Subject: Four-rotor crop sprayer, 10 litres

Hello,

We spray rice, tea and orchard plots for small growers, on ground where a tractor can't go. We need an electric spraying quadcopter that one person can take to a plot in a pickup. We expect to need 300 a year.

It carries 10 litres (10 kg) of liquid and weighs no more than 30 kg at take-off. Ready to fly, it should fit in a 2 m square. Packed, it must go into a load bed space 1.25 m square and 600 mm high. One person should set it up in five minutes with one hand tool and no loose parts.

Our field chargers are for 44.4 V lithium packs. With a full tank we want at least 8 minutes of hover. The battery is changed in the field without tools, and power must be cut from outside, without opening a cover.

We need at least 1.5 l/min in total over a swath of 3 m or more, with the outlets within 5% of each other. We switch between products, so the drop size must be adjustable in flight without changing the dose. The tank takes the S60 x 6 canister cap (DIN 6131) that our crews already carry.

It lands on stubble, so nothing but the landing gear may hang lower than 90 mm above the ground. It may come down, full, on one foot first. The spray gear must take a 100 N sideways knock from a stem or a boot. Expect spray chemicals, dust, 40 °C and a wash-down every evening.

The maker is a small drone builder with its own assembly and wiring benches. It can call on the usual suppliers for machining, sheet metal, castings, mouldings, composites, rubber, printed parts, circuit boards and finishing.

Regards

# The design

**Weight, thrust and rotor size**

I budget 15 kg for the craft with battery and empty tank, so 25 kg with liquid. That figure is an estimate and some of my materials are heavy, so I size hover at 67 N a rotor, which lifts 4 x 67 / 9.81 = 27.3 kg. Full thrust is 132 N a rotor, nearly twice that, for control in gusts.

Large, slow rotors save power. With 762 mm propellers each rotor takes 2.55 N m at about 3,000 rpm, or 800 W. Four of them, at about 88% efficiency, draw 82 A from 44.4 V. A 16 Ah pack used to 80% then lasts 12.8 / 82 x 60 = 9.4 minutes. Induced power rises as diameter falls: 610 mm propellers would draw about 102 A and last 7.5 minutes, which misses the target.

The rotor axes stand 660 mm from the centre on the diagonals. Neighbours are 933 mm apart, so their discs clear by 171 mm, and the whole craft spans 1,695 mm.

**Keeping the balance as the tank empties**

The tank hangs centrally under the frame and the battery lies centrally on top. Side by side they would fit more easily, but the craft would go out of trim as 10 kg of liquid leaves.

Two 1.9 mm plates stand 40 mm apart, with the board and its modules between them. Each arm's root tube is held at 205 and 130 mm from the centre. At full thrust the outer support sees 132 x 0.455 = 60 N m, which puts 66 MPa in a 30 x 27 mm carbon tube.

The plates are laser-cut 6061. Carbon sheet would be about 40% lighter, but the standoffs and nuts are self-clinching and need a ductile sheet.

**Folding into a pickup**

Arms that fold down would reach over 400 mm below the hinge, and the arm plane is only 385 mm above the ground. So they swing level, 90 degrees clockwise. Each rotor axis then lies 501 mm from the centreline, and with the 113 mm fan cap the packed craft is 1,115 mm square.

The hinge pin is 24 mm beside the tube's axis. Two M5 screws draw the flanges together, so the pin doesn't carry the lift. Full thrust asks 132 x 0.355 = 47 N m. At 4 N m each screw clamps with about 4 kN (torque / 0.2d). They sit to one side, so I count on about 90 N m, still to be tested. The screws stay captive in the inner half, and conical washers give the hinge friction to hold the arm when folded.

**Blades on pivots**

Each rotor has two separate blades. They fold back along the arm, each is replaced alone, and the moulding is 359 mm long rather than 762. The price is the pivot: a blade pulls 4.4 kN at 4,400 rpm. Filled nylon shouldn't carry that at a hole, so a 7075 tang is moulded in. Its section beside the eye is 14 x 3.04 mm, which gives 103 MPa. The notch and start-stop fatigue are still to be worked out. A hub below and a bar above hold each pivot at both ends. Two rotors turn each way, with mirrored blades, so their torques cancel.

A packed rotor can still turn, and a free blade would then reach 501 + 381 = 882 mm from the centreline, where the load bed gives 625. So a hook-and-loop strap is tied to each arm tube. It takes 100 mm to go round the tube and about 425 to loop over both folded blades, so it is 580 mm long. In flight it is wound five times round the tube, 26 mm under the blades.

**Direct drive**

The outrunner is rated at 3.0 N m against 2.55 in loaded hover, so no gearing is needed. Full thrust takes 5 N m against a peak of 5.2. At 0.087 N m/A that is 57 A, inside the 60 A controller. Two 6001 bearings carry the shaft, and a circlip under the lower one takes the lift. A fan cap on the bell draws air up through the windings.

**Drop size without changing the dose**

A pressure nozzle ties drop size to flow, so it can't meet the brief. I use spinning cones: their speed, 6,500 to 14,000 rpm, sets the drop and the pump sets the dose. One hangs under each rotor, where the downwash carries the mist into the crop, and no boom has to fold.

Liquid falls through the atomizer motor's hollow shaft, so the hose never twists. A 1.2 mm orifice in each branch drops about 0.5 bar at 0.45 l/min, far more than small differences in hose length. An anti-drip valve closes each head.

The rod floats in two O-rings. I estimate that the head sways at 27 Hz, well below the 75 to 100 Hz at which the blades pass in hover.

**Processes at 300 craft a year**

- Corner fittings and motor pods, 1,200 of each, are gravity die cast in A356 with 2 degrees of outside draft. Only seats, faces, holes and the pod's clamping slit are machined.
- Fold halves, hubs and tube supports are milled from 6061; round metal pieces of the motor and atomizer are turned.
- Blades, fan caps, cones and their shields are moulded in PA6-GF30.
- Canopy and shells are vacuum formed in ABS, as open dishes with leaning walls, then routed.
- The tank is rotationally moulded in HDPE. Blind bosses are welded on it, so its brackets and pump need no holes through the wall.

Bought units include the motors' active parts, controllers, pump, flow meter, battery, carbon tubes, connectors and radio.

**Leads and hose through a hinge**

A power pair, a signal cable and a 6 mm hose run inside each arm. Folding asks for 24 x π/2 = 38 mm more length, which a loose twist in the tube pays out. A braided sleeve guards them at the hinge. Each hose runs unbroken from the manifold under the tank to its atomizer, so no liquid joint lies in the electronics bay.

A lead chafed through at the hinge could start a fire, and that short stops the rotor anyway. So each arm's feed has an 80 A fuse on the board. Full thrust draws 2,300 W / 0.88 / 44.4 V = 59 A, which it carries. At 500 A the 3.3 mm² lead takes about 0.9 s to go from 60 to 200 °C, and the fuse is specified to melt within 0.1 s.

**Assembly and service**

Each arm is built and wired on the bench, then screwed to the lower plate. Its blade strap, already wound, slides onto the arm tube before the pod closes the end. The board and modules follow while the bay is open, then the lower shell, tank, upper plate and upper shell. Propellers, battery and canopy follow, and the main plug goes in last. The barrel of an atomizer unscrews to reach its valve.

**Check against the brief**

- Payload 10 kg: met on thrust, 67 N a rotor in hover against 132 N. The welded bosses that carry the tank are to be tested.
- Take-off under 30 kg: 25 kg by budget. The metal parts and nylon blades may add 2 to 3 kg; to be weighed.
- Spread size: met, 1,695 mm. Packed size: met with the blades held back along the arms, 1,115 mm square and 499 mm high.
- Hover 8 minutes: 9.4 by calculation at 27.3 kg, but about 8.5 at 28 kg with 240 W for pump and heads, to be tested. If it falls short, the pack must grow.
- 44.4 V: met for hover. At 4,400 rpm the back voltage is 40 V, so a low pack won't give full thrust. Pack and lead losses are to be worked out; a faster winding may be needed, and with it a larger controller, since it takes more current for the same torque.
- Flow: 1.8 l/min by design. I estimate 3% between heads. Both, and the swath, are to be tested. A bore 0.03 mm off shifts the flow 5%, so the orifices must be matched.
- Drop size in flight: met, by cone speed.
- Ground clearance: met, 106 mm under the cones.
- Knock of 100 N: at the cone's foot it puts 146 MPa in the rod at its sleeve (21.1 N m / 144 mm³), against a yield of about 240. The cone, the bonded lid, the pod cover and the arm's joints are to be tested.
- One foot first: 30 kg standing on one leg gives 28 MPa in its tube. A real drop adds shock, to be worked out for leg and casting, and is to be tested.
- Set-up: one hex key, eight screws of nearly eight turns each, and four straps to wind back on their tubes. Five minutes is to be tested. No loose parts: met, since the lock screws are captive and the blade straps stay tied to the arms. Lifting it alone means 15 to 18 kg, tank empty, to be tried.
- Battery without tools: met, with four wing screws, two straps and a plug. The canopy does come off each time.
- Outside isolation: met, by the plug at the rear.
- Filler cap: met, S60 x 6.
- Chemicals, dust, heat and washing: to be tested. The rotor bearings rely on their own seals. The vents let water onto the distribution board, which needs a coating that isn't in the model yet.

Other weak spots: a blade strap that works loose in flight could reach a blade or a spinning cone, so its hold in the downwash is to be tested. A blown arm fuse would bring the craft down. That stays open: the flight controller needs a way to land on three rotors. A dead short at the hinge is to be tested too, since the pack may give more current than so small a fuse can break; the pack's own fuse stands behind it. Moist nylon softens, so blade flutter must be tested above 4,400 rpm.

design.py (build123d, millimetres) builds the pieces and their assembly, and ends with product, the parts list, where each made piece names the folder of its shop programs. Its other words: bodies: what moves as one, the first standing still; joins: how the copies of a body hold; joints: a tree, each at 0 in the pose drawn; after: joints that move first; holds_by: the pair that keeps a setting, or hand, or load; stops: copies that meet at the end of a range; cables: drawn only; order: each copy with the way it comes from, and how far; show: about six seconds of the product at work; comes_out: pulls right out; in_place: wound, tied or threaded where it sits; carries: the load of its use; yearly: how many are made in a year; spec: the ratings, loads, sizes and flows of such a product; lead: screwed in along its way; drives: what moves each axis; tools: tool points with their payload; balances: it walks, flies, swims or balances. Part 1 of 4:

FILE: design.py
"""Crop-spraying quadcopter, 10 litres: folding arms, rotary atomizers under the rotors."""

import functools
import math

from build123d import *


# ---- Layout. Arm pieces lie along +x, and heights count from the plane of the arms.
ARM_Z = 385
ARM_ANGLES = (45, 135, 225, 315)
ROTOR_R, FOLD_R, CORNER_R = 660, 305, 226
ROOT_TUBE_R, SUPPORT_R = 122, 130
TUBE_D, TUBE_WALL = 30, 1.5
LEG_D, LEG_SPLAY, LEG_TOP, LEG_END = 25, 10, 20, 385
BOND = 0.1  # play of a bonded seat
LEAD_IN, EDGE_R = 0.5, 4
CLEAR = {2: 2.4, 3: 3.4, 4: 4.5, 5: 5.5}
PITCH = {2: 0.4, 3: 0.5, 4: 0.7, 5: 0.8}
TUBE_PIN, RIVET_HOLE = (3, 10), 4.1  # a spring pin or rivet in a jig-drilled hole clocks and locks each joint of an arm

# ---- Shells
BODY_HALF, SHELL_WALL = 175, 2
SHELL_RECESS, SHELL_CORNER = 2, 110  # the sides lie back between the four corners
UPPER_ROWS = ((0, 0, 0), (19, 1.5, 2), (28, 5.5, 9), (32, 12, 20))  # height, inset at front and rear, inset at the sides
LOWER_ROWS = ((0, 0, 0), (17, 1.5, 2), (26, 5.5, 8), (30, 12, 17))
DECK_Z, FLOOR_Z = UPPER_ROWS[-1][0], -LOWER_ROWS[-1][0]
NOTCH_D = 40.5
HATCH, HATCH_Y, HATCH_R = (224, 280), -2, 20
VENT_X, VENT_PITCH, VENT_COUNT, VENT_W, VENT_LEAN, VENT_Z = 72, 6.5, 5, 2.4, 4, (5, 14)
DECK_SCREWS = [(x, y) for x in (-124, 124) for y in (-62, 62)]
FLOOR_SCREWS = [(x, y) for x in (-142, 142) for y in (-76, 76)]
SHELL_HOLE, SHELL_SLEEVE = 4.7, (8, 4.3)  # the standoffs pass through the shells, which lie on sleeves, so the screws clamp metal only
WIRE_HOLES, HOSE_R, GROMMET_HOLE = [(-118, 62), (118, 62)], 100, 12
DRAIN_R, DRAIN_D = 140, 4
PLUG_NOTCH, LEAD_NOTCH = (36, 22, 4), (30, 28, 8)  # at the rear, for the main plug and its leads: width, height, corner radius
AERIALS_X, AERIAL_HOLE, LAMP_X, LAMP_HOLE, REAR_Z = (-100, 100), 6.5, 62, 12.2, 8.5  # in the lower shell's rear wall

# ---- Canopy
CANOPY_FRONT, CANOPY_REAR, CANOPY_LEAN, CANOPY_EDGE, CANOPY_WALL = -159, 146, 6, 4, 1.7
CANOPY_ROWS = ((-53, 137, 101), (-50, 139, 102), (13, 139, 102), (38, 141, 114))  # y, half width, height
CANOPY_ROOF, CANOPY_SHOULDER, CANOPY_DROP, CANOPY_ROUND = 96, 117, 11, 14
CANOPY_DIMPLES, DIMPLE = ((76, -105), (76, 105)), (11, 46, 1.2)
CANOPY_LIP, EAR_X, EAR_Y = 1.5, 153, (-40, 26)
CANOPY_SCREWS = [(147, -26), (147, 12), (-147, -26), (-147, 20)]  # wider apart on the left, so the canopy goes on one way only
FERRULE_D, FERRULE_H, THUMB_THREAD = 5.6, 6.5, 4
SLIT_W, FRONT_SLIT_L, FRONT_SLITS = 4, 20, [(way * x, z) for way in (-1, 1) for x, z in ((90, 77), (96, 60))]
SIDE_SLIT_Y, SIDE_SLIT_Z = (-38, 2), (50, 59, 68)

# ---- Frame
PLATE_T, PLATE_Z, PLATE_INSET = 1.9, 20, (10, 11)
SPACERS = [(a * x, b * y) for x, y in ((40, 155), (155, 40)) for a in (-1, 1) for b in (-1, 1)]
TAIL_X, TAIL_W, TAIL_SCREW_Y, TAIL_THREAD, TAIL_STOCK, CAST_DRAFT = (-28, -14), 47, 19, 12, 1.6, 2
SUPPORT_T, SUPPORT_W, SUPPORT_R_CORNER, SUPPORT_THREAD = 8, 46, 1, 10
SERVICE_OPENING, DRIVER_HOLE = (172, 144), 9  # the board and its plugs are reached under the battery tray, and a driver reaches the tank's screws
UPPER_WINDOWS = (((0, 0), SERVICE_OPENING), ((-114, 0), (36, 96)), ((114, 0), (36, 96)), ((0, 112), (104, 44)), ((0, -96), (100, 28)))
LOWER_WINDOWS = (((0, 0), (150, 88)), ((0, 88), (100, 44)), ((0, -104), (100, 76)))
WINDOW_R, WIRE_WAY, HOSE_WAY = 10, 22, 16
STANDOFF_D, CLINCH_HOLE = 4.2, {3: 4.2, 4: 5.4}

# ---- Corner fitting
COLLAR_D, COLLAR_L = 39, 38
LEG_X, LEG_SOCKET_D, LEG_SOCKET_L = 14, 31, 82
SADDLE_X, SADDLE_W, SADDLE_Z = (2, 37), 33, -34

# ---- Fold
FOLD_D, FOLD_L, FOLD_FLANGE, FOLD_HALF = 34, 41, 8, 17.5
FOLD_BORE, FOLD_SEAT = 24, 5  # the cables' way, and where the tube stops
PIN_Y, PIN_D, KNUCKLE_R, KNUCKLE_HALF, FORK_Z = -24, 5, 6, 8, (-11, 9)
PIN_L, PIN_THREAD, FOLD_BUSH, FOLD_EASE, FOLD_RIVET_X = 40, 8, (7, 5), 1, 26
# Conical washers press a sleeve, the knuckle and two friction washers up against the fork with 2.2 kN: the hinge holds 6.9 N m, and the arm's weight asks 6.
FOLD_WASHER_T, FOLD_SLEEVE, FOLD_HEX, HEX_PLAY = 1, (1.5, 9), 7, 0.05  # the sleeve's flange and length, and its flats
FOLD_SPRING, FOLD_SPRINGS = (11, 5.3, 1.2, 1.45), 4  # DIN 6796 M5: outside, bore, thickness, height as fitted
LOCK_Y, LOCK_Z, EAR_R, EAR_BLEND = 20, 12.5, 5, 2.2
LOCK_WAIST, LOCK_L, LOCK_KEEPER = 8.3, 14, 2  # undone, a lock screw hangs by its waist behind a short thread in the inner ear
LOCK_INSERT, INSERT_FLANGE, INSERT_PRESS = (7, 7.5), (9.5, 1), 0.03  # a bronze nut, pressed into the outer ear from behind, in which the stainless screw does not gall

# ---- Pod
POD_D, POD_HALF, POD_WALL = 105, 18, 3
SOCKET_D, SOCKET_END, SOCKET_DEPTH = 35, -148, 60
FLARE_X, FLARE_W = (-82, -36), 72
LUG_X, LUG_Z, LUG_R, LUG_W, PINCH_HEAD, PINCH_SLIT = -141, -22, 5.5, 16, 8, 1.6
SLIT_SAW = (40, -32, 18)  # its diameter, the height of its axis, and how far that goes in
POD_RIVETS_X = (-110, -97)
POD_ROOM_D, CORE_DRAFT, POD_WAY_D, DECK_HOLE = 98, 1, 24, 24
PHASE_HOLE, PHASE_ANGLE = (37.5, 12), 215  # from the axis, and across
COVER_D, COVER_T, COVER_SCREW_R, COVER_THREAD, COVER_BOSS = 101, 2, 44.5, 8, (25, 12)
COVER_CONE = (32, 5)  # where the cover starts to thicken, and its thickness at the boss

# ---- Motor, its inside
BEARING = (12, 28, 8)  # 6001
BEARING_Z = (16, 33.5)
JOURNAL_PLAY, HOUSING_PRESS = 0.01, 0.025  # the inner rings slide under the wave spring, and the outer rings stay tight when the base is warm
MOTOR_SPIGOT, MOTOR_FOOT_D, MOTOR_SCREW_R, LIGHTENING_D = 34, 58, 21, 8
STATOR_D, STATOR_BORE, STATOR_Z, STATOR_H = 83, 54, 22, 18
MOTOR_NOSE, MOTOR_LIP = (34, 42.7), 24.5
SPIGOT_D, STATOR_SEAT, MOTOR_THREAD = MOTOR_SPIGOT - 0.05, STATOR_BORE - 0.06, 11
SPIGOT_END = BEARING_Z[0] + 0.2  # clear of the floor of the pod's recess, so the screws clamp the foot only
MAGNETS, MAGNET_LEDGE = (84, 95, 21.5, 40.5), 2  # bore, outside, from, to
BELL_D, BELL_Z, BELL_WEB, BELL_BOSS = 100, 20, (43.5, 46), 38
BELL_LIP_D, BELL_LIP_Z, BELL_CONE_D = 112, (39.5, 41.5), 94
BELL_VENT_R, BELL_VENT_D = 26.5, 9
SHAFT_END, SHAFT_HEAD, CIRCLIP_GROOVE = 12.5, (16, 49, 53), (11.5, 1.1)
SHAFT_PRESS, HEAD_PLAY, SHAFT_BORE, WAVE_T = 0.04, 0.06, (6, 32), 0.25
FAN_D, FAN_TOP, FAN_T, VANES, VANE_T, VANE_ROOT = 113, 51, 2, 18, 1.8, 33

# ---- Propeller
PIVOT_R = 36
HUB_D, HUB_FLANGE, HUB_EAR, HUB_SCREW_R, HUB_BLEND, HUB_EYE = 44, 3, 8.5, 15.5, 4, 6
HUB_PILOT = SHAFT_HEAD[2] - FAN_TOP + 0.5
HUB_LAND, HUB_RELIEF = BELL_BOSS - 1, 0.3  # the hub stands on the bell's boss and clear of the fan cap, so its screws clamp metal only
BAR_W, BAR_T = 22, 5
ROOT_W, ROOT_T, ROOT_L, ROOT_PLAY = 28, 8, 56, 0.3
# A blade pulls 4.4 kN at top speed. Its tang takes that to the pivot, with 103 MPa across the eye and 14 MPa of shear in the nylon that fills its anchor holes.
TANG_W, TANG_T, TANG_L, ANCHOR_D, ANCHORS = 24, 3.04, 50, 7, ((12, 0), (21, -5.5), (21, 5.5), (31, 0))
BLADE_EYE, BUSH_PLAY, BUSH_BORE, WASHER, ROOT_END_PLAY = (10, 8), 0.04, 5.1, (BAR_W, 0.5), 0.3
EYE_MOUTH = 11.5  # left by the mould's pins, whose shoulders hold the tang
DAMPER, DAMPER_GROOVE = (15, 2), (2.7, 1.4)  # an O-ring in the hub holds the root up flat on the bar, as the lift does, with 0.2 N m of friction
ROOT_SEAT, ROOT_GAP = ROOT_T / 2 + WASHER[1] + ROOT_END_PLAY, ROOT_T + 2 * WASHER[1] + ROOT_END_PLAY
BLADE_Z = FAN_TOP + HUB_EAR + ROOT_SEAT
BLADE_ROWS = (  # from the pivot: leading edge y and z, trailing edge y and z, thickness, camber
    (7, 7.5, 0, -7.5, 0, 5.9, 0), (16, 14, 0.8, -14, -0.6, 5.9, 0.2), (28, 25, 2.5, -24, -2.5, 5.9, 0.8), (44, 31, 4, -33, -6, 5.9, 1.6),
    (62, 33, 4.5, -44, -10, 5.9, 2.2), (82, 33.5, 4.5, -53, -13.5, 5.9, 2.5), (102, 33.5, 4.5, -56, -15, 5.9, 2.5), (124, 33, 4.5, -54, -14, 5.9, 2.3),
    (155, 32.5, 4.5, -48, -11, 5.9, 2), (190, 31.5, 4.5, -42.5, -8.5, 5.9, 1.6), (228, 30, 4.5, -37, -6.5, 5.5, 1.3), (266, 28.5, 4.5, -32, -4.5, 4.7, 1),
    (305, 26.5, 4.5, -27, -3, 3.7, 0.8), (345, 24.5, 4.5, -22.5, -1.5, 2.6, 0.6))
# The section is thick at the nose and thin behind. Stiff in torsion, with its mass at 37% of the chord, it is free of flutter to 5,100 rpm in moist nylon.
BLADE_SECTION = ((0, 0), (0.06, 0.8), (0.2, 1), (0.38, 0.9), (0.58, 0.38), (0.8, 0.08), (1, 0))  # share of the chord, share of the thickness
BLADE_EDGE, TIP_ROUND = 1, 9
HANDS = (-1, 1, -1, 1)  # 1 turns anticlockwise; one diagonal has mirrored blades, or the craft could not hold its heading
BLADE_STRAP, BLADE_STRAP_R = (45, TUBE_D, 20), 430  # drawn as it flies, wound five times round the arm tube; it loops over the folded blades in transport

# ---- Atomizer. Heights count from the rim of its flange.
SPRAY_Z = -258
ROD_D, ROD_WALL, ROD_TOP = 15, 1, -5.5  # the heights of the rod and its sleeve count from the top of the pod's cover
SLEEVE_D, SLEEVE_END = 19, -50
# The rod floats in two O-rings: the head sways at 27 Hz and is damped, well under the 75 to 100 Hz at which the blades pass.
SLEEVE_BORE, SLEEVE_PRESS, ROD_RING, RING_GROOVE, RINGS_Z = 15.4, 0.04, (15, 1.5), (17.5, 2), (-9, -45)
ROD_LOCK_Z, ROD_LOCK_HOLE = -27, 3.6  # a screw in the sleeve stands clear in this hole, and keeps the rod from turning or dropping
BARREL_D, BARREL_H, SHROUD_D, SHROUD_RISE, SHROUD_T = 37, 52, 84, 3, 1.8
BARREL_BORE, BARREL_Z, BULKHEAD, POCKET_D, FEED_BOSS = 34, -7, (8, 11), 33, (12, 18)
LID_T, LID_ROUND, LID_EASE = 2, 1.5, 1
LID_THREAD, LID_RELIEF, LID_BOSS, ROD_SOCKET = (35, 1, 5), (33.4, 1.5), (19, 10), 8.5  # M35 x 1
FEED_TUBE, FEED_WAY, VALVE_THREAD, VALVE_DRILLED = (3, 2.2, 27), 2.5, 5, 6.3  # the liquid falls through the motor's hollow shaft
SPRAY_SCREW_Y, SPRAY_LEAD_HOLE, SPRAY_WALL = 9.5, (13.5, 5), 2
CONE_D, CONE_TOP, CONE_LIP, CONE_FOOT, CONE_Z = 80, -3, 1.2, 34, -21
POST_R, POST_D, POST_SPIGOT, POST_SINK, CONE_RIBS = 8, 6.6, (4.4, 1), 4.2, 24  # the cone hangs on three posts
SPRAY_MOTOR = (28, 20, 6)  # diameter, length, hollow shaft
# The feed tube is pressed into its seat and the motor's foot stands in a pilot, so the tube stays clear in the spinning shaft.
FEED_SEAT, FEED_CORE, SPRAY_PILOT, PILOT_Z, PILOT_EASE = FEED_TUBE[0] - 0.03, 2.7, SPRAY_MOTOR[0] + 0.05, BULKHEAD[0] - 2, 0.3

# ---- Tank
TANK_WALL = 3
TANK_ROWS = ((-60, 137, 149), (-67, 144, 157), (-110, 154, 168), (-155, 148, 161), (-211, 125, 143), (-217, 118, 136))  # height, half length, half width
TANK_TOP, TANK_BELLY, SUMP_FLOOR = TANK_ROWS[0][0], TANK_ROWS[2][0], TANK_ROWS[-1][0]
TANK_FLOOR, SUMP_STEP, TANK_CORNER, TANK_ROUND = -189, (18, 33), 12, 9
NECK_D, NECK_X, NECK_BEND = 62, 234, 42
RIDGE_END, RIDGE_TOP, RIDGE_W = 192, -69, 26  # lets the air out as the tank fills
CAP_D, CAP_H, CAP_TOP, CAP_WALL, CAP_FLUTES, CAP_VENT = 70, 19, -42, 2.5, 12, (20, 1.5)
MOUTH_D, MOUTH_ROOT, MOUTH_PITCH, MOUTH_BORE = 59.5, 54, 6, 48  # the S60 x 6 canister thread of DIN 6131
GASKET_D, GASKET_T, GASKET_SQUEEZE = 57, 2.4, 0.4
MOUTH_Z = CAP_TOP - CAP_WALL - GASKET_T + GASKET_SQUEEZE
THREAD_Z, THREAD_W = MOUTH_Z - 12, (3.2, 1.6)  # where the ridge starts, and its width at root and crest
BRACKET_Y, BRACKET_W, BRACKET_WEB, BRACKET_FEET, BRACKET_TOP_X, BRACKET_END, BEND_R = 133, 24, 78, (92, 115), 64, 9, 2
TANK_SCREWS = [(way * BRACKET_TOP_X, y) for way in (-1, 1) for y in (-BRACKET_Y, BRACKET_Y)]
TANK_NUTS = [(way * x, y) for way in (-1, 1) for y in (-BRACKET_Y, BRACKET_Y) for x in BRACKET_FEET]
TANK_SPACER_D, TANK_SPACER_HOLE = 9, 10  # the spacers pass the shell, so the screws clamp metal only
BOSS_FOOT, BOSS_D, BOSS_H, BOSS_THREAD = 20, 13, 9, 7.6
LEVEL_Y, LEVEL_Z, LEVEL_MARK = 40, -89.5, (6, 15, 0.7)  # the mark's top is the level of 10 litres
CLIP_AT, CLIP = (-106.5, 100), (7, 10, 1.2, 11.5, 16.5)  # P-clip: bundle, width, band, from the bundle to the screw and to the end
OUTLET_AT, FLOAT_AT, BUSH_HOLE, OUTLET_HOLE, OUTLET_BOSS, OUTLET_DROP = (72, 0), (72, 56), 22, 24, 10, 26
OUTLET_D, OUTLET_PITCH = 20.96, 1.814  # G1/2

# ---- Pump and plumbing, all under the tank
PUMP_AT, PUMP_DROP, PUMP_FEET, PUMP_PORT, PUMP_END = (-42, 0), 31, [(x, y) for x in (-34, 34) for y in (34, 72)], 44, 82
FOOT_T, PUMP_GROMMET = 3, (14, 9, 6)  # rubber in each foot: outside, waist, bore
METER_AT, METER_FEET, METER_PORT = (-110, 54), [(-12, -20), (12, 20)], 30
HANG_Z = TANK_FLOOR - BOSS_H
PUMP_Z = HANG_Z - FOOT_T - PUMP_DROP
MANIFOLD, GALLERY_Y, MANIFOLD_SCREWS = (92, 26, 18), 2, [(-30, -8), (30, -8)]
OUTLETS_X, ORIFICE_D = (30, -30, -10, 10), 1.2  # an orifice drops 0.5 bar at 0.45 l/min, so the four heads agree within 3%
PORT_D, PORT_PITCH, PORT_CORE, PORT_THREAD, PORT_DRILLED = 9.73, 0.907, 8.8, 8, 11  # G1/8
GALLERY_L = MANIFOLD[0] / 2 + max(OUTLETS_X) + 3
FITTING_L, ELBOW_H, ELBOW_REACH = 19, 15, 23.5
MANIFOLD_AT = (METER_AT[0] + ELBOW_H + MANIFOLD[0] / 2, 122)

# ---- Electrics
BOARD_FLATS, BOARD_T, BOARD_HOLE = 132, 2, 3.2
BOARD_SCREWS = [(x, y) for x in (-26, 26) for y in (-54, 54)]
BOARD_Z = 8 - PLATE_Z - PLATE_T
BOARD_TOP = BOARD_Z + BOARD_T
XT60, XT30, SIGNAL, HEADER = (16, 15.5, 8.3), (12, 10, 5.2), (7, 10, 5.8), (7, 27.5, 5.8)  # length along the mating, width, height
XT60_PINS, XT30_PINS = (3.6, 15.4, 2.7), (2.5, 14.1, 1.9)  # half their pitch, their distance from the mouth, their holes
TERMINAL_PINS, TERMINAL_HOLE = [(2.54 * (a - 1.5), 2.54 * (b - 1.5)) for a in range(4) for b in range(4)], 1.5
SIGNAL_AT, HEADER_AT, TERMINALS, TERMINAL = [(52, 18), (-52, 18), (-52, -18), (52, -18)], (0, -50), [(-9, 56), (9, 56)], (13, 13, 13)
CONTROLLER, DAMPER_T = (48, 72, 16), 3
ARM_FUSE, FUSES_AT = (12, 10, 5), [(x, y) for x in (-35.5, 35.5) for y in (-18, 18)]  # one in each arm's feed
MODULE_X, MODULE, MODULE_EARS = 118, (34, 47, 22), 28.5
RECEIVER_AT, RECEIVER = (0, 128), (40, 24, 12)
GNSS_AT, GNSS, GNSS_EARS, GNSS_POST, GNSS_HOLE = (0, -124), (44, 30, 12), 28, 60, (58, -112)
BATTERY, BATTERY_PAD_T, END_PAD = (155, 195, 66), 3, (140, 10)
TRAY_T, TRAY_W, TRAY_LIP, TRAY_SCREWS = 1.21, 150, 16, [(x, y) for x in (-63, 63) for y in (-82, 82)]
SIDE_LIP_W, SIDE_LIP_PLAY, STRAP_Y, STRAP_W, STRAP_T = 70, 0.5, 55, 25, 1.5
TRAY_Z = PLATE_Z + PLATE_T
BATTERY_Z = TRAY_Z + TRAY_T + BATTERY_PAD_T
MAIN_Y, MAIN_PLUG, MAIN_EARS = BODY_HALF - PLATE_INSET[0], (32, 14, 20, 28), 22  # the isolator stands outside: width, height, length of socket and of plug
ESC_AT, ESC, SPRAY_DRIVER_AT, SPRAY_DRIVER = (22, 0), (30, 62, 14), (-18, 24), (26, 14, 7)
PHASE_BLOCK, PHASE_BLOCK_Y, PHASE_PITCH, BULLET = (20, 10, 7), 24, 6, (3.5, 8, 5, 10)  # a bullet plug: pin and sleeve, each across and long

LOW = (Align.CENTER, Align.CENTER, Align.MIN)
HIGH = (Align.CENTER, Align.CENTER, Align.MAX)
ALONG_X, OVER = Rot(0, 90, 0), Rot(0, 180, 0)


def mirrored(points):
    return [(-x, y) for x, y in reversed(points)]


def on_circle(radius, angles):
    return [(radius * math.cos(math.radians(a)), radius * math.sin(math.radians(a))) for a in angles]


def on_arms(points):
    """Points given beside one arm, repeated for all four."""
    return [tuple(Vector(p).rotate(Axis.Z, angle))[:2] for angle in ARM_ANGLES for p in points]


def turned(points):
    """A solid of revolution about z from its (radius, height) corners; a third number rounds the corner."""
    with BuildPart() as solid:
        with BuildSketch(Plane.XZ) as section:
            Polygon(*[corner[:2] for corner in points], align=None)
            for r, z, blend in (corner for corner in points if len(corner) > 2):
                fillet(section.vertices().sort_by_distance((r, z))[0], blend)
        revolve(axis=Axis.Z)
    return solid.part


def offset_path(points, by):
    """An open run of corners, moved to its left."""
    ways = [(Vector(b) - Vector(a)).normalized() for a, b in zip(points, points[1:])]
    sides = [Vector(-w.Y, w.X) for w in (ways[0], *ways, ways[-1])]
    moved = [Vector(p) + (a + b) * (by / (1 + a.dot(b))) for p, a, b in zip(points, sides, sides[1:])]
    return [(p.X, p.Y) for p in moved]


@functools.cache
def tapped_hole(d, depth, core=None, drilled=None):
    """A blind tapped hole going down from z = 0, with the drill's run-out and point."""
    core = core or d - PITCH[d]
    drilled = drilled or depth + 3 * PITCH[d]
    return turned([(0, 0), (d / 2, 0), (d / 2, -depth), (core / 2, -depth), (core / 2, -drilled), (0, -drilled - 0.3 * core)])


def seat(d, depth):
    """A flat-bottomed bore going down from z = 0, with its lead-in."""
    return turned([(0, 0), (d / 2 + LEAD_IN, 0), (d / 2, -LEAD_IN), (d / 2, -depth), (0, -depth)])


def coil(z, turns, play=0):
    """The canister thread's ridge, rising from z in half turns; with play, its groove, open above."""
    root, crest, (wide, narrow) = MOUTH_ROOT / 2, MOUTH_D / 2 + play, THREAD_W
    flank = (wide - narrow) / (MOUTH_D - MOUTH_ROOT)
    with BuildPart() as half:
        with BuildSketch(Plane.XZ):
            Polygon((root - 0.5, -wide / 2 - flank / 2), (crest, flank * play - narrow / 2), (crest, narrow / 2 + play), (root - 0.5, wide / 2 + flank / 2 + play), align=None)
        sweep(path=Edge.make_helix(MOUTH_PITCH, MOUTH_PITCH / 2, root), is_frenet=True)
    return [Pos(0, 0, z + k * MOUTH_PITCH / 2) * Rot(0, 0, 180 * k) * half.part for k in range(round(2 * turns))]


def ring(outside, inside, height):
    with BuildPart() as part:
        with BuildSketch():
            Circle(outside / 2)
            Circle(inside / 2, mode=Mode.SUBTRACT)
        extrude(amount=height)
    return part.part


# ---------------------------------------------------------------- outer shapes

def body_outline(ends, sides, recess=SHELL_RECESS, corner=SHELL_CORNER):
    """The body's plan: a square with its corners cut off and its sides set back."""
    reach = (CORNER_R - (ends + sides) / 2) * math.sqrt(2)
    points = []
    for k, half in enumerate((BODY_HALF - sides, BODY_HALF - ends) * 2):
        step = [(half, corner + recess), (half - recess, corner)] if recess else []
        run = [(half, reach - half), *step]
        points += [Vector(p).rotate(Axis.Z, 90 * k) for p in [(x, -y) for x, y in run] + run[::-1]]
    return points


@functools.cache
def shell_body(rows, wall=0, skirt=0):
    """A shell's outside, or with a wall its room, standing on z = 0 and reaching skirt below."""
    ends, sides = (offset_path([(-row[k], row[0]) for row in rows] + [(-50, rows[-1][0])], wall)[:-1] for k in (1, 2))
    sections = [(z, -a, -b) for (a, z), (b, _) in zip(ends, sides)]
    (z0, *low), (z1, *high) = sections[:2]
    sections[0] = (-skirt, *(a - (b - a) * (skirt + z0) / (z1 - z0) for a, b in zip(low, high)))
    corner = SHELL_CORNER + wall * math.tan(math.pi / 8)
    return Solid.make_loft([Wire.make_polygon([p + Vector(0, 0, z) for p in body_outline(a, b, corner=corner)]) for z, a, b in sections], ruled=True)


def canopy_section(row, wall, skirt):
    y, half, top = row
    shoulder = (CANOPY_SHOULDER + half - CANOPY_ROWS[2][1], top - CANOPY_DROP)
    side = offset_path([(half, DECK_Z), shoulder, (CANOPY_ROOF, top), (0, top)], wall)[:-1]
    slope = (side[1][0] - side[0][0]) / (side[1][1] - side[0][1])
    side[0] = (side[0][0] - slope * (skirt + side[0][1] - DECK_Z), DECK_Z - skirt)
    with BuildSketch(Plane.XZ.offset(-y)) as section:
        Polygon(*side, *mirrored(side), align=None)
        fillet(section.vertices().filter_by(lambda v: v.Y > DECK_Z + 1), CANOPY_ROUND - wall)
    return section.sketch


@functools.cache
def canopy_body(wall=0, skirt=0):
    """The canopy's outside, or with a wall its room."""
    sections = [canopy_section(row, wall, skirt) for row in CANOPY_ROWS]
    lean = math.radians(CANOPY_LEAN)
    with BuildPart() as body:
        loft(sections, ruled=True)
        for section, end, way in ((sections[0], CANOPY_FRONT, -1), (sections[-1], CANOPY_REAR, 1)):
            extrude(section, amount=150, dir=(0, way, 0))
            split(bisect_by=Plane((0, end - way * wall, DECK_Z), z_dir=(0, way * math.cos(lean), math.sin(lean))), keep=Keep.BOTTOM)
            face = body.faces().sort_by(Axis.Y)[-1 if way > 0 else 0]
            fillet(face.edges().filter_by(lambda e: e.center().Z > DECK_Z + 1), CANOPY_EDGE - wall)
    return body.part


@functools.cache
def tank_body(wall=0):
    """The tank's outside with its filler elbow, or with a wall its room."""
    long, wide = (offset_path([(0, TANK_TOP), *[(row[k], row[0]) for row in TANK_ROWS], (0, SUMP_FLOOR)], -wall)[1:-1] for k in (1, 2))
    sections = []
    for (x, z), (y, _) in zip(long, wide):
        with BuildSketch(Plane.XY.offset(z)) as section:
            RectangleRounded(2 * x, 2 * y, TANK_CORNER - wall)
        sections.append(section.sketch)
    with BuildPart() as body:
        loft(sections[:2], ruled=True)
        loft(sections[1:4])
        loft(sections[3:], ruled=True)
        with BuildSketch(Plane.XZ) as recess:
            slope = (SUMP_STEP[1] - SUMP_STEP[0]) / (TANK_FLOOR - SUMP_FLOOR)
            edge = offset_path([(-200, TANK_FLOOR), (SUMP_STEP[0], TANK_FLOOR), (SUMP_STEP[1] + 10 * slope, SUMP_FLOOR - 10)], wall)
            Polygon(*edge, (-200, edge[-1][1]), align=None)
            fillet(recess.vertices().group_by(Axis.Y)[-1].sort_by(Axis.X)[-1], TANK_ROUND + wall)
        extrude(amount=200, both=True, mode=Mode.SUBTRACT)
        shoulder = CAP_TOP - CAP_H - 1 - wall
        with BuildLine(Plane.XZ) as way:
            FilletPolyline((TANK_ROWS[0][1] - 10, TANK_BELLY), (NECK_X, TANK_BELLY), (NECK_X, shoulder), radius=NECK_BEND)
        with BuildSketch(Plane(way.line @ 0, x_dir=(0, 0, -1), z_dir=(1, 0, 0))):
            Circle(NECK_D / 2 - wall)
        sweep()
        with Locations((NECK_X, 0, shoulder)):
            Cylinder(MOUTH_ROOT / 2 - wall, MOUTH_Z - wall - shoulder, align=LOW)
        with BuildSketch(Plane.YZ.offset(TANK_ROWS[0][1] - 10)) as ridge:
            side = offset_path([(RIDGE_W / 2 + 3, TANK_BELLY + 15), (RIDGE_W / 2, RIDGE_TOP), (0, RIDGE_TOP)], wall)[:-1]
            Polygon(*side, *mirrored(side), align=None)
            fillet(ridge.vertices().group_by(Axis.Y)[-1], TANK_ROUND - wall)
        extrude(amount=RIDGE_END - wall - TANK_ROWS[0][1] + 10)
        if not wall:
            with Locations((NECK_X, 0, 0)):
                add(coil(THREAD_Z, 1.5))
            with Locations((TANK_ROWS[2][1], LEVEL_Y, LEVEL_Z)):
                mark = Box(10, *LEVEL_MARK[:2], align=HIGH, mode=Mode.PRIVATE)
            add(mark - body.part.moved(Pos(-LEVEL_MARK[2], 0, 0)), mode=Mode.SUBTRACT)
    return body.part


# ---------------------------------------------------------------- shells, canopy and tank

def shell(rows):
    """A formed half of the body, open at z = 0, with notches for the collars."""
    with BuildPart() as half:
        add(shell_body(rows))
        add(shell_body(rows, SHELL_WALL, 1), mode=Mode.SUBTRACT)
        for angle in ARM_ANGLES:
            with Locations(Rot(0, 0, angle) * Pos(CORNER_R, 0, 0) * ALONG_X):
                Cylinder(NOTCH_D / 2, 30, mode=Mode.SUBTRACT)
    return half.part


def vents():
    """Both ends of each vent slit across the front, as (x, z)."""
    places = [side * VENT_X + (k - (VENT_COUNT - 1) / 2) * VENT_PITCH for side in (-1, 1) for k in range(VENT_COUNT)]
    return [((x - VENT_LEAN / 2, VENT_Z[0]), (x + VENT_LEAN / 2, VENT_Z[1])) for x in places]


def slit(ends, width):
    a, b = Vector(ends[0]), Vector(ends[1])
    with BuildSketch() as outline:
        SlotCenterPoint((a + b) / 2, b, width)
    return outline.sketch


def hatch_outline():
    with BuildSketch() as outline:
        with Locations((0, HATCH_Y)):
            RectangleRounded(*HATCH, HATCH_R)
    return outline.sketch


def rear_notch(size, z):
    """The room of a notch in a rear wall, from its rim at z."""
    wide, high, radius = size
    with BuildPart() as notch:
        with BuildSketch(Plane.XZ.offset(-BODY_HALF)):
            with Locations((0, z)):
                RectangleRounded(wide, 2 * high, radius)
        extrude(amount=BODY_HALF - CANOPY_REAR + 10)
    return notch.part


HOSE_HOLES, DRAINS = on_circle(HOSE_R, ARM_ANGLES), on_circle(DRAIN_R, (0, 90, 180, 270))
REAR_SLOPE = LOWER_ROWS[1][1] / LOWER_ROWS[1][0]
*AERIAL_SEATS, LAMP_SEAT = (Pos(x, BODY_HALF - SHELL_RECESS - REAR_SLOPE * REAR_Z, REAR_Z) * Rot(math.degrees(math.atan(REAR_SLOPE)) - 90, 0, 0) for x in (*AERIALS_X, LAMP_X))
REAR_HOLES = [*[(place, AERIAL_HOLE) for place in AERIAL_SEATS], (LAMP_SEAT, LAMP_HOLE)]


def make_upper_shell():
    with BuildPart() as cover:
        add(shell(UPPER_ROWS))
        with BuildSketch():
            add(hatch_outline())
            with Locations(*DECK_SCREWS, *CANOPY_SCREWS):
                Circle(SHELL_HOLE / 2)
        extrude(amount=DECK_Z, mode=Mode.SUBTRACT)
        add(rear_notch(PLUG_NOTCH, 0), mode=Mode.SUBTRACT)
        with BuildSketch(Plane.XZ.offset(BODY_HALF)):
            add([slit(ends, VENT_W) for ends in vents()])
        extrude(amount=-10, mode=Mode.SUBTRACT)
    return cover.part


def make_lower_shell():
    """Drawn as it is formed, floor up; it is fitted turned over about y."""
    with BuildPart() as cover:
        add(shell(LOWER_ROWS))
        with BuildSketch():
            for places, d in ((FLOOR_SCREWS, SHELL_HOLE), (DRAINS, DRAIN_D), (TANK_SCREWS, TANK_SPACER_HOLE), (HOSE_HOLES + WIRE_HOLES, GROMMET_HOLE)):
                with Locations(*places):
                    Circle(d / 2)
        extrude(amount=-FLOOR_Z, mode=Mode.SUBTRACT)
        for place, d in REAR_HOLES:
            with Locations(place):
                Cylinder(d / 2, 3 * SHELL_WALL, mode=Mode.SUBTRACT)
        with BuildSketch(Plane.XZ.offset(BODY_HALF)):
            add([slit(ends, VENT_W) for ends in vents()])
        extrude(amount=-10, mode=Mode.SUBTRACT)
    return cover.part


def canopy_outline():
    """The trim line: a narrow lip all round, and an ear on each side for the thumb screws."""
    front, rear = CANOPY_ROWS[0][1] + CANOPY_LIP, CANOPY_ROWS[-1][1] + CANOPY_LIP
    side = [(front, CANOPY_FRONT - CANOPY_LIP), (front, EAR_Y[0] - 18), (EAR_X, EAR_Y[0]), (EAR_X, EAR_Y[1]), (rear, EAR_Y[1] + 16), (rear, CANOPY_REAR + CANOPY_LIP)]
    with BuildSketch() as outline:
        Polygon(*side, *mirrored(side), align=None)
        fillet(outline.vertices(), CANOPY_EDGE + CANOPY_LIP)
    return outline.sketch


def canopy_dimples(wall=0):
    width, length, depth = DIMPLE
    with BuildPart() as dimples:
        for (x, y), row in zip(CANOPY_DIMPLES, (CANOPY_ROWS[0], CANOPY_ROWS[-1])):
            with BuildSketch(Plane((x, y, row[2] - depth - wall))):
                RectangleRounded(width + wall, length + wall, 3 + wall / 2)
            extrude(amount=depth + 1, taper=-30)
    return dimples.part


def front_slits():
    return [((x - (FRONT_SLIT_L - SLIT_W) / 2, z), (x + (FRONT_SLIT_L - SLIT_W) / 2, z)) for x, z in FRONT_SLITS]


def side_slits():
    return [tuple((y, z) for y in SIDE_SLIT_Y) for z in SIDE_SLIT_Z]


def make_canopy():
    with BuildPart() as canopy:
        add(canopy_body())
        extrude(Plane.XY.offset(DECK_Z) * canopy_outline(), amount=CANOPY_WALL)
        add(canopy_dimples(), mode=Mode.SUBTRACT)
        add(canopy_body(CANOPY_WALL, 1) - canopy_dimples(CANOPY_WALL), mode=Mode.SUBTRACT)
        with BuildSketch(Plane.XY.offset(DECK_Z)):
            with Locations(*CANOPY_SCREWS):
                Circle(FERRULE_D / 2)
        extrude(amount=CANOPY_WALL, mode=Mode.SUBTRACT)
        add(rear_notch(LEAD_NOTCH, DECK_Z), mode=Mode.SUBTRACT)
        with BuildSketch(Plane.XZ.offset(-CANOPY_FRONT)):
            add([slit(ends, SLIT_W) for ends in front_slits()])
        extrude(amount=-15, mode=Mode.SUBTRACT)
        with BuildSketch(Plane.YZ):
            add([slit(ends, SLIT_W) for ends in side_slits()])
        extrude(amount=EAR_X, both=True, mode=Mode.SUBTRACT)
    return canopy.part


def tank_holes():
    """Each hole that is cut in the tank: its place, the way in and its diameter."""
    return [((NECK_X, 0, MOUTH_Z), -1, MOUTH_BORE), ((*OUTLET_AT, SUMP_FLOOR), 1, OUTLET_HOLE), ((*FLOAT_AT, TANK_TOP), -1, BUSH_HOLE)]


def make_tank():
    with BuildPart() as tank:
        add(tank_body())
        add(tank_body(TANK_WALL), mode=Mode.SUBTRACT)
        for at, way, d in tank_holes():
            with Locations(at):
                Cylinder(d / 2, 2 * TANK_WALL + 2, mode=Mode.SUBTRACT)
    return tank.part


BRACKET_H = FLOOR_Z - TANK_TOP - BOSS_H
BRACKET_X = (BRACKET_TOP_X - BRACKET_END, BRACKET_FEET[1] + BRACKET_END)


def bent_strip(path, thickness, width):
    """Sheet to the left of a run of (x, z) corners, with its bends, as wide to each side of y = 0."""
    far = offset_path(path, thickness)
    with BuildPart() as strip:
        with BuildSketch(Plane.XZ) as section:
            Polygon(*path, *far[::-1], align=None)
            for before, corner, after, across in zip(path, path[1:], path[2:], far[1:]):
                to_left = (Vector(corner) - Vector(before)).cross(Vector(after) - Vector(corner)).Z > 0
                for point, outside in ((corner, to_left), (across, not to_left)):
                    fillet(section.vertices().sort_by_distance(point)[0], BEND_R + thickness * outside)
        extrude(amount=width / 2, both=True)
    return strip.part


def make_tank_bracket():
    """Its foot's underside is at z = 0, and x counts from the middle of the tank."""
    top = BRACKET_H - PLATE_T
    with BuildPart() as bracket:
        add(bent_strip([(BRACKET_X[0], top), (BRACKET_WEB, top), (BRACKET_WEB, 0), (BRACKET_X[1], 0)], PLATE_T, BRACKET_W))
        fillet(bracket.edges().filter_by(Axis.Z).filter_by(lambda e: e.length < PLATE_T + 0.1), EDGE_R)
        with BuildSketch():
            with Locations(*[(x, 0) for x in BRACKET_FEET]):
                Circle(CLEAR[4] / 2)
            with Locations((BRACKET_TOP_X, 0)):
                Circle(CLINCH_HOLE[4] / 2)
        extrude(amount=BRACKET_H, mode=Mode.SUBTRACT)
    return bracket.part


PUMP_SCREWS, METER_SCREWS, MANIFOLD_HOLES = ([(at[0] + x, at[1] + y) for x, y in feet] for at, feet in ((PUMP_AT, PUMP_FEET), (METER_AT, METER_FEET), (MANIFOLD_AT, MANIFOLD_SCREWS)))


def drilled_plate(outline, holes, windows=(), thickness=PLATE_T):
    """A flat piece: holes as (places, diameter), windows as (place, size)."""
    with BuildPart() as plate:
        with BuildSketch():
            add(outline)
            for places, d in holes:
                with Locations(*places):
                    Circle(d / 2, mode=Mode.SUBTRACT)
            for place, size in windows:
                with Locations(place):
                    RectangleRounded(*size, min(WINDOW_R, min(size) / 4), mode=Mode.SUBTRACT)
        extrude(amount=thickness)
    return plate.part


def make_manifold():
    """The liquid enters its gallery at -x, and leaves by four ports at the rear."""
    long, deep, high = MANIFOLD
    with BuildPart() as block:
        Box(*MANIFOLD)
        with Locations(*[Pos(x, deep / 2, 0) * Rot(-90, 0, 0) for x in OUTLETS_X]):
            add(tapped_hole(PORT_D, PORT_THREAD, PORT_CORE, PORT_DRILLED), mode=Mode.SUBTRACT)
        with Locations(Pos(-long / 2, GALLERY_Y, 0) * Rot(0, -90, 0)):
            add(tapped_hole(PORT_D, PORT_THREAD, PORT_CORE, GALLERY_L), mode=Mode.SUBTRACT)
        with Locations(*MANIFOLD_SCREWS):
            Cylinder(CLEAR[4] / 2, high, mode=Mode.SUBTRACT)
    return block.part


# ---------------------------------------------------------------- frame

TAIL_SCREW_X = sum(TAIL_X) / 2
CORNER_SCREWS = on_arms([(CORNER_R + TAIL_SCREW_X, way * TAIL_SCREW_Y) for way in (-1, 1)])
SUPPORT_SCREWS = on_arms([(SUPPORT_R, way * TAIL_SCREW_Y) for way in (-1, 1)])
MODULE_SCREWS = [(x, y) for x in (-MODULE_X, MODULE_X) for y in (-MODULE_EARS, MODULE_EARS)]
MAIN_SCREWS = [(way * MAIN_EARS, MAIN_Y - MAIN_PLUG[2] / 2) for way in (-1, 1)]
GNSS_SCREWS = [(GNSS_AT[0] + way * GNSS_EARS, GNSS_AT[1]) for way in (-1, 1)]


def plate_outline():
    with BuildSketch() as outline:
        Polygon(*body_outline(*PLATE_INSET, recess=0), align=None)
        fillet(outline.vertices(), EDGE_R)
    return outline.sketch


def make_lower_plate():
    return drilled_plate(plate_outline(), [(CORNER_SCREWS, CLEAR[4]), (SUPPORT_SCREWS + SPACERS, CLEAR[3]), (BOARD_SCREWS + FLOOR_SCREWS, STANDOFF_D),
                                           (MODULE_SCREWS, CLINCH_HOLE[3]), (TANK_SCREWS, CLINCH_HOLE[4]), (WIRE_HOLES, WIRE_WAY), (HOSE_HOLES, HOSE_WAY)], LOWER_WINDOWS)


def make_upper_plate():
    return drilled_plate(plate_outline(), [(CORNER_SCREWS, CLEAR[4]), (SUPPORT_SCREWS + SPACERS + MAIN_SCREWS, CLEAR[3]), (DECK_SCREWS + CANOPY_SCREWS, STANDOFF_D),
                                           (TRAY_SCREWS + GNSS_SCREWS, CLINCH_HOLE[3]), ([GNSS_HOLE], GROMMET_HOLE), (TANK_SCREWS, DRIVER_HOLE)], UPPER_WINDOWS)


TRAY_HALF, TRAY_SIDE = BATTERY[1] / 2 + BATTERY_PAD_T + TRAY_T, BATTERY[0] / 2 + SIDE_LIP_PLAY + TRAY_T
TRAY_WINDOW = ((0, 0), (96, 140))
PAD, PAD_HOLE = (TRAY_W, BATTERY[1] - 6), 8


def make_battery_tray():
    with BuildPart() as tray:
        for half, width, turn in ((TRAY_HALF, TRAY_W, 90), (TRAY_SIDE, SIDE_LIP_W, 0)):
            add(bent_strip([(-half, TRAY_LIP), (-half, 0), (half, 0), (half, TRAY_LIP)], TRAY_T, width).rotate(Axis.Z, turn))
        fillet(tray.edges().group_by(Axis.Z)[-1].filter_by(lambda e: e.length < 2 * TRAY_T), EDGE_R)
        with BuildSketch():
            RectangleRounded(*TRAY_WINDOW[1], WINDOW_R)
            with Locations(*TRAY_SCREWS):
                Circle(CLEAR[3] / 2)
        extrude(amount=TRAY_T, mode=Mode.SUBTRACT)
    return tray.part


def make_battery_pad():
    with BuildSketch() as outline:
        RectangleRounded(*PAD, EDGE_R)
    return drilled_plate(outline.sketch, [(TRAY_SCREWS, PAD_HOLE)], [TRAY_WINDOW], BATTERY_PAD_T)


def make_distribution_board():
    with BuildSketch() as outline:
        RegularPolygon(BOARD_FLATS / 2, 8, major_radius=False, rotation=22.5)
    arm, outlet = ([(BOARD_FLATS / 2 - back, y) for y in (-half, half)] for half, back, _ in (XT60_PINS, XT30_PINS))
    inlet = [(x + a, y + b) for x, y in TERMINALS for a, b in TERMINAL_PINS]
    return drilled_plate(outline.sketch, [(BOARD_SCREWS, BOARD_HOLE), (on_arms(arm), XT60_PINS[2]), (outlet + mirrored(outlet), XT30_PINS[2]), (inlet, TERMINAL_HOLE)], thickness=BOARD_T)


LEG_PLACE = Pos(LEG_X, 0, 0) * Rot(0, -LEG_SPLAY, 0)


def corner_blank(stock=0):
    """The corner fitting's outside, with so much stock on the faces that are machined. It parts on y = 0."""
    with BuildPart() as blank:
        with Locations(Pos(TAIL_SCREW_X, 0, 0) * ALONG_X):
            Cylinder(COLLAR_D / 2, COLLAR_L + stock - TAIL_SCREW_X, align=LOW)
        for (x0, x1), (z0, z1), width in ((TAIL_X, (-PLATE_Z - TAIL_STOCK, PLATE_Z + TAIL_STOCK), TAIL_W), (SADDLE_X, (SADDLE_Z, -5), SADDLE_W)):
            with BuildSketch(Plane.XZ) as side:
                with Locations(((x0 + x1) / 2, (z0 + z1) / 2)):
                    RectangleRounded(x1 - x0, z1 - z0, 1.5 if z1 < 0 else 0.9)
            extrude(side.sketch, amount=width / 2, both=True, taper=CAST_DRAFT)
        with Locations(LEG_PLACE * Pos(0, 0, SADDLE_Z + 4)):
            Cylinder(LEG_SOCKET_D / 2, LEG_SOCKET_L + stock + SADDLE_Z + 4, align=HIGH)
    return blank.part


def make_corner_fitting():
    with BuildPart() as fitting:
        add(corner_blank())
        with Locations((TAIL_SCREW_X, 0, PLATE_Z + 2), (TAIL_SCREW_X, 0, -PLATE_Z - 2)):
            Box(TAIL_X[1] - TAIL_X[0] + 2, TAIL_W, 4, mode=Mode.SUBTRACT)
        with Locations(Pos(COLLAR_L, 0, 0) * ALONG_X):
            add(seat(TUBE_D + BOND, COLLAR_L - TAIL_X[0] + 1), mode=Mode.SUBTRACT)
        with Locations(LEG_PLACE * Pos(0, 0, -LEG_SOCKET_L) * OVER):
            add(seat(LEG_D + BOND, LEG_SOCKET_L - LEG_TOP), mode=Mode.SUBTRACT)
        with Locations(*[Pos(TAIL_SCREW_X, y, 0) * side * Pos(0, 0, PLATE_Z) for y in (-TAIL_SCREW_Y, TAIL_SCREW_Y) for side in (Rot(), OVER)]):
            add(tapped_hole(4, TAIL_THREAD), mode=Mode.SUBTRACT)
        with Locations(Pos(TAIL_SCREW_X, 0, 0) * Rot(-90, 0, 0)):
            Cylinder(TUBE_PIN[0] / 2, TAIL_W, align=LOW, mode=Mode.SUBTRACT)
    return fitting.part


def support_outline():
    with BuildSketch() as outline:
        RectangleRounded(2 * PLATE_Z, SUPPORT_W, SUPPORT_R_CORNER)
    return outline.sketch


def make_tube_support():
    """The tube runs along z, and the plates lie on its faces across x."""
    with BuildPart() as support:
        extrude(support_outline(), amount=SUPPORT_T)
        with Locations((0, 0, SUPPORT_T)):
            add(seat(TUBE_D + BOND, SUPPORT_T), mode=Mode.SUBTRACT)
        with Locations(*[Pos(way * PLATE_Z, y, SUPPORT_T / 2) * Rot(0, way * 90, 0) for way in (-1, 1) for y in (-TAIL_SCREW_Y, TAIL_SCREW_Y)]):
            add(tapped_hole(3, SUPPORT_THREAD), mode=Mode.SUBTRACT)
        with Locations(Pos(0, 0, SUPPORT_T / 2) * Rot(-90, 0, 0)):
            Cylinder(TUBE_PIN[0] / 2, SUPPORT_W, align=LOW, mode=Mode.SUBTRACT)
    return support.part


# ---------------------------------------------------------------- fold

def flange_outline():
    """The fold's flange across the arm, as (y, z): the knuckles' side, and two ears for the lock screws."""
    with BuildSketch() as outline:
        with Locations((PIN_Y - KNUCKLE_R, 0)):
            Rectangle(FOLD_HALF - PIN_Y + KNUCKLE_R, 2 * FOLD_HALF, align=(Align.MIN, Align.CENTER))
        with Locations((LOCK_Y - 5, LOCK_Z), (LOCK_Y - 5, -LOCK_Z)):
            SlotCenterToCenter(10, 2 * EAR_R)
        fillet(outline.vertices().filter_by(lambda v: abs(v.X - FOLD_HALF) < 0.01 and abs(v.Y) < LOCK_Z), EAR_BLEND)
    return outline.sketch


def fold_half(way):
    """A barrel and its flange, from the split at x = 0 toward way."""
    with BuildPart() as half:
        extrude(Plane.YZ * flange_outline(), amount=FOLD_FLANGE, dir=(way, 0, 0))
        with Locations(Rot(0, way * 90, 0)):
            add(turned([(0, 0), (FOLD_D / 2, 0), (FOLD_D / 2, FOLD_L), (0, FOLD_L)]))
            Cylinder(FOLD_BORE / 2, FOLD_L, align=LOW, mode=Mode.SUBTRACT)
            Cone(FOLD_BORE / 2 + FOLD_EASE, FOLD_BORE / 2, FOLD_EASE, align=LOW, mode=Mode.SUBTRACT)
            with Locations((0, 0, FOLD_L)):
                add(seat(TUBE_D + BOND, FOLD_L - FOLD_SEAT), mode=Mode.SUBTRACT)
        with Locations((way * FOLD_RIVET_X, 0, 0)):
            Cylinder(RIVET_HOLE / 2, FOLD_D, align=HIGH, mode=Mode.SUBTRACT)
    return half.part


HEEL = -FOLD_HALF - PIN_Y  # the outer knuckle's flat back meets the inner flange at a right angle


def make_inner_fold():
    with BuildPart() as half:
        add(fold_half(-1))
        with BuildSketch(Plane.XY.offset(-FOLD_HALF)):
            with Locations((0, PIN_Y)):
                Circle(KNUCKLE_R)
        extrude(amount=2 * FOLD_HALF)
        with Locations((0, -FOLD_HALF, FORK_Z[0])):
            Box(4 * FOLD_FLANGE, 20, FORK_Z[1] - FORK_Z[0], align=(Align.CENTER, Align.MAX, Align.MIN), mode=Mode.SUBTRACT)
        with Locations((0, PIN_Y, 0)):
            Cylinder(PIN_D / 2, FOLD_HALF, align=LOW, mode=Mode.SUBTRACT)
        with Locations((0, PIN_Y, -FOLD_HALF)):
            add(hexagon(FOLD_HEX, FOLD_HALF, 0), mode=Mode.SUBTRACT)
        with Locations(*[Pos(0, LOCK_Y, z) * ALONG_X for z in (-LOCK_Z, LOCK_Z)]):
            Cylinder(CLEAR[5] / 2, FOLD_FLANGE - LOCK_KEEPER, align=HIGH, mode=Mode.SUBTRACT)
            Cylinder(5 / 2, FOLD_FLANGE, align=HIGH, mode=Mode.SUBTRACT)
    return half.part

def make_outer_fold():
    with BuildPart() as half:
        add(fold_half(1))
        with BuildSketch(Plane.XY.offset(-FOLD_HALF)) as knuckle:
            with Locations((0, PIN_Y)):
                Rectangle(HEEL, 2 * KNUCKLE_R, align=(Align.MAX, Align.CENTER))
            fillet(knuckle.vertices().group_by(Axis.X)[0].sort_by(Axis.Y)[-1], KNUCKLE_R)
        extrude(amount=2 * FOLD_HALF)
        with Locations(*[(0, -FOLD_HALF, way * (KNUCKLE_HALF + 10)) for way in (-1, 1)]):
            Box(4 * FOLD_FLANGE, 20, 20, align=(Align.CENTER, Align.MAX, Align.CENTER), mode=Mode.SUBTRACT)
        with Locations((0, PIN_Y, 0)):
            Cylinder(FOLD_BUSH[0] / 2, 2 * FOLD_HALF, mode=Mode.SUBTRACT)
        with Locations(*[Pos(0, LOCK_Y, z) * ALONG_X for z in (-LOCK_Z, LOCK_Z)]):
            Cylinder(LOCK_INSERT[0] / 2, FOLD_FLANGE, align=LOW, mode=Mode.SUBTRACT)
    return half.part


def make_lock_insert():
    """Its flange bears on the back of the ear, at z = 0."""
    (_, long), (flange, thick), r = LOCK_INSERT, INSERT_FLANGE, (LOCK_INSERT[0] + INSERT_PRESS) / 2
    return turned([(5 / 2, -thick), (flange / 2, -thick), (flange / 2, 0), (r, 0), (r, long - LEAD_IN), (r - LEAD_IN / 2, long), (5 / 2, long)])


def make_fold_sleeve():
    """Its friction face is at z = 0. Its hexagon slides in the fork's lower cheek, so the springs and the nut never turn with the arm."""
    flange, long = FOLD_SLEEVE
    with BuildPart() as sleeve:
        Cylinder(KNUCKLE_R, flange, align=HIGH)
        with BuildSketch():
            RegularPolygon((FOLD_HEX - HEX_PLAY) / 2, 6, major_radius=False)
        extrude(amount=-long)
        Cylinder(PIN_D / 2, long, align=HIGH, mode=Mode.SUBTRACT)
    return sleeve.part


# ---------------------------------------------------------------- pod and motor

POD_ROOF = POD_HALF - POD_WALL
COVER_SCREWS = on_circle(COVER_SCREW_R, (0, 120, 240))
MOTOR_SCREWS = on_circle(MOTOR_SCREW_R, (45, 135, 225, 315))
LIGHTENING_HOLES = on_circle(MOTOR_SCREW_R + 1, [angle + side for angle in (0, 90, 180, 270) for side in (-15, 15)])
PHASE_AT, = on_circle(PHASE_HOLE[0], [PHASE_ANGLE])
HUB_SCREWS = on_circle(HUB_SCREW_R, (0, 180, 90, 270))
BELL_VENTS = on_circle(BELL_VENT_R, range(0, 360, 60))
PINCH_SEAT, COVER_EASE = LUG_W / 2 - 1, 0.3


def pod_blank(stock=0):
    """The pod's outside, with so much stock on the faces that are machined. It parts on z = 0."""
    lean = math.tan(math.radians(CAST_DRAFT))
    high = POD_HALF + stock
    with BuildPart() as lug:
        with BuildSketch(Plane.XZ) as side:
            Polygon((SOCKET_END + 0.4, -12), (LUG_X - LUG_R, LUG_Z - LUG_R), (LUG_X + LUG_R - 1, LUG_Z - LUG_R), (LUG_X + 14, -12), align=None)
            fillet(side.vertices().group_by(Axis.Y)[0], LUG_R - 1)
        extrude(amount=LUG_W, both=True)
        with BuildSketch(Plane.YZ):
            flank = [(LUG_W / 2 - 8 * lean, LUG_Z - 8), (LUG_W / 2 + 12 * lean, LUG_Z + 12)]
            Polygon(*flank, *mirrored(flank), align=None)
        extrude(amount=SOCKET_END, mode=Mode.INTERSECT)
    with BuildPart() as blank:
        add(turned([(0, -high), (POD_D / 2 - high * lean, -high), (POD_D / 2, 0), (POD_D / 2 - high * lean, high), (0, high)]))
        for x, half_width in zip(FLARE_X, (SOCKET_D / 2, FLARE_W / 2)):
            with BuildSketch(Plane.YZ.offset(x)):
                Ellipse(half_width, SOCKET_D / 2)
        loft(ruled=True)
        with BuildSketch(Plane.YZ.offset(FLARE_X[0])):
            Circle(SOCKET_D / 2)
        extrude(amount=SOCKET_END - stock - FLARE_X[0])
        add(lug.part)
    return blank.part


def pod_room():
    """The room for the speed controller, open below, between three screw bosses."""
    lean, low, wide = math.tan(math.radians(CORE_DRAFT)), -POD_HALF - 2, POD_ROOM_D / 2
    with BuildPart() as room:
        add(turned([(0, low), (wide, low), (wide - (POD_ROOF - low) * lean, POD_ROOF), (0, POD_ROOF)]))
        fillet(room.edges().group_by(Axis.Z)[-1], 2)
        with Locations(*[(x, y, low) for x, y in on_circle(COVER_SCREW_R + 1, (0, 120, 240))]):
            Cone(5, 5 + (POD_ROOF - low) * lean, POD_ROOF - low, align=LOW, mode=Mode.SUBTRACT)
    return room.part


def pod_way():
    """The cored way from the tube's end into the room."""
    start = SOCKET_END + SOCKET_DEPTH - 1
    with BuildPart() as way:
        with Locations(Pos(start, 0, 0) * ALONG_X):
            Cone(POD_WAY_D / 2 + 0.8, POD_WAY_D / 2, -start - 42, align=LOW)
    return way.part


def make_pod_base():
    with BuildPart() as pod:
        add(pod_blank())
        add([pod_room(), pod_way()], mode=Mode.SUBTRACT)
        with Locations(Pos(SOCKET_END, 0, 0) * Rot(0, -90, 0)):
            add(seat(TUBE_D + BOND / 2, SOCKET_DEPTH), mode=Mode.SUBTRACT)
        with Locations((0, 0, POD_HALF)):
            add(seat(MOTOR_SPIGOT, POD_HALF - BEARING_Z[0]), mode=Mode.SUBTRACT)
        with BuildSketch(Plane.XY.offset(POD_ROOF)):
            Circle(DECK_HOLE / 2)
            with Locations(*MOTOR_SCREWS):
                Circle(CLEAR[4] / 2)
            with Locations(PHASE_AT):
                Circle(PHASE_HOLE[1] / 2)
        extrude(amount=POD_WALL, mode=Mode.SUBTRACT)
        with Locations(*[Pos(x, y, -POD_HALF) * OVER for x, y in COVER_SCREWS]):
            add(tapped_hole(3, COVER_THREAD), mode=Mode.SUBTRACT)
        with Locations(*[(x, 0, 0) for x in POD_RIVETS_X]):
            Cylinder(RIVET_HOLE / 2, SOCKET_D, align=HIGH, mode=Mode.SUBTRACT)
        with Locations(Pos(LUG_X, 0, LUG_Z) * Rot(90, 0, 0)):
            Cylinder(4 / 2, LUG_W, align=HIGH, mode=Mode.SUBTRACT)
            Cylinder(CLEAR[4] / 2, LUG_W, align=LOW, mode=Mode.SUBTRACT)
            with Locations((0, 0, PINCH_SEAT)):
                Cylinder(PINCH_HEAD / 2, LUG_W, align=LOW, mode=Mode.SUBTRACT)
        with BuildSketch(Plane.XZ):
            with Locations((SOCKET_END, SLIT_SAW[1])):
                SlotCenterToCenter(2 * SLIT_SAW[2], SLIT_SAW[0])
        extrude(amount=PINCH_SLIT / 2, both=True, mode=Mode.SUBTRACT)
    return pod.part


def make_pod_cover():
    """Its top is at z = 0. The rod's sleeve is pressed into its boss, up against the top."""
    boss, low, bore, way = COVER_BOSS[0] / 2, -COVER_T - COVER_BOSS[1], SLEEVE_D / 2, GROMMET_HOLE / 2
    with BuildPart() as cover:
        add(turned([(way, -COVER_EASE), (way + COVER_EASE, 0), (COVER_D / 2, 0), (COVER_D / 2, -COVER_T), (COVER_CONE[0], -COVER_T), (boss, -COVER_CONE[1]),
                    (boss, low + LEAD_IN), (boss - LEAD_IN, low), (bore + LEAD_IN, low), (bore, low + LEAD_IN), (bore, -COVER_T), (way, -COVER_T)]))
        with Locations(*COVER_SCREWS):
            Cylinder(CLEAR[3] / 2, COVER_T, align=HIGH, mode=Mode.SUBTRACT)
    return cover.part


BEARING_TOP = BEARING_Z[1] + BEARING[2]
STATOR_TOP = STATOR_Z + STATOR_H


def make_motor_base():
    bore, spigot, stator = (BEARING[1] - HOUSING_PRESS) / 2, SPIGOT_D / 2, STATOR_SEAT / 2
    with BuildPart() as base:
        add(turned([(bore + LEAD_IN, SPIGOT_END), (spigot - 0.3, SPIGOT_END), (spigot, SPIGOT_END + 0.3), (spigot, POD_HALF), (MOTOR_FOOT_D / 2, POD_HALF), (MOTOR_FOOT_D / 2, STATOR_Z),
                    (stator, STATOR_Z), (stator, STATOR_TOP - LEAD_IN), (stator - LEAD_IN, STATOR_TOP), (MOTOR_NOSE[0] / 2, STATOR_TOP), (MOTOR_NOSE[0] / 2, MOTOR_NOSE[1]),
                    (MOTOR_LIP / 2, MOTOR_NOSE[1]), (MOTOR_LIP / 2, BEARING_TOP), (bore, BEARING_TOP), (bore, SPIGOT_END + LEAD_IN)]))
        with Locations(*[Pos(x, y, POD_HALF) * OVER for x, y in MOTOR_SCREWS]):
            add(tapped_hole(4, MOTOR_THREAD), mode=Mode.SUBTRACT)
        with Locations(*[(x, y, POD_HALF) for x, y in LIGHTENING_HOLES]):
            Cylinder(LIGHTENING_D / 2, STATOR_TOP - POD_HALF, align=LOW, mode=Mode.SUBTRACT)
    return base.part


SPACER_RING = (BEARING[1] - 0.1, MOTOR_LIP, BEARING_Z[1] - BEARING_Z[0] - BEARING[2])


def make_bearing_spacer():
    return ring(*SPACER_RING)
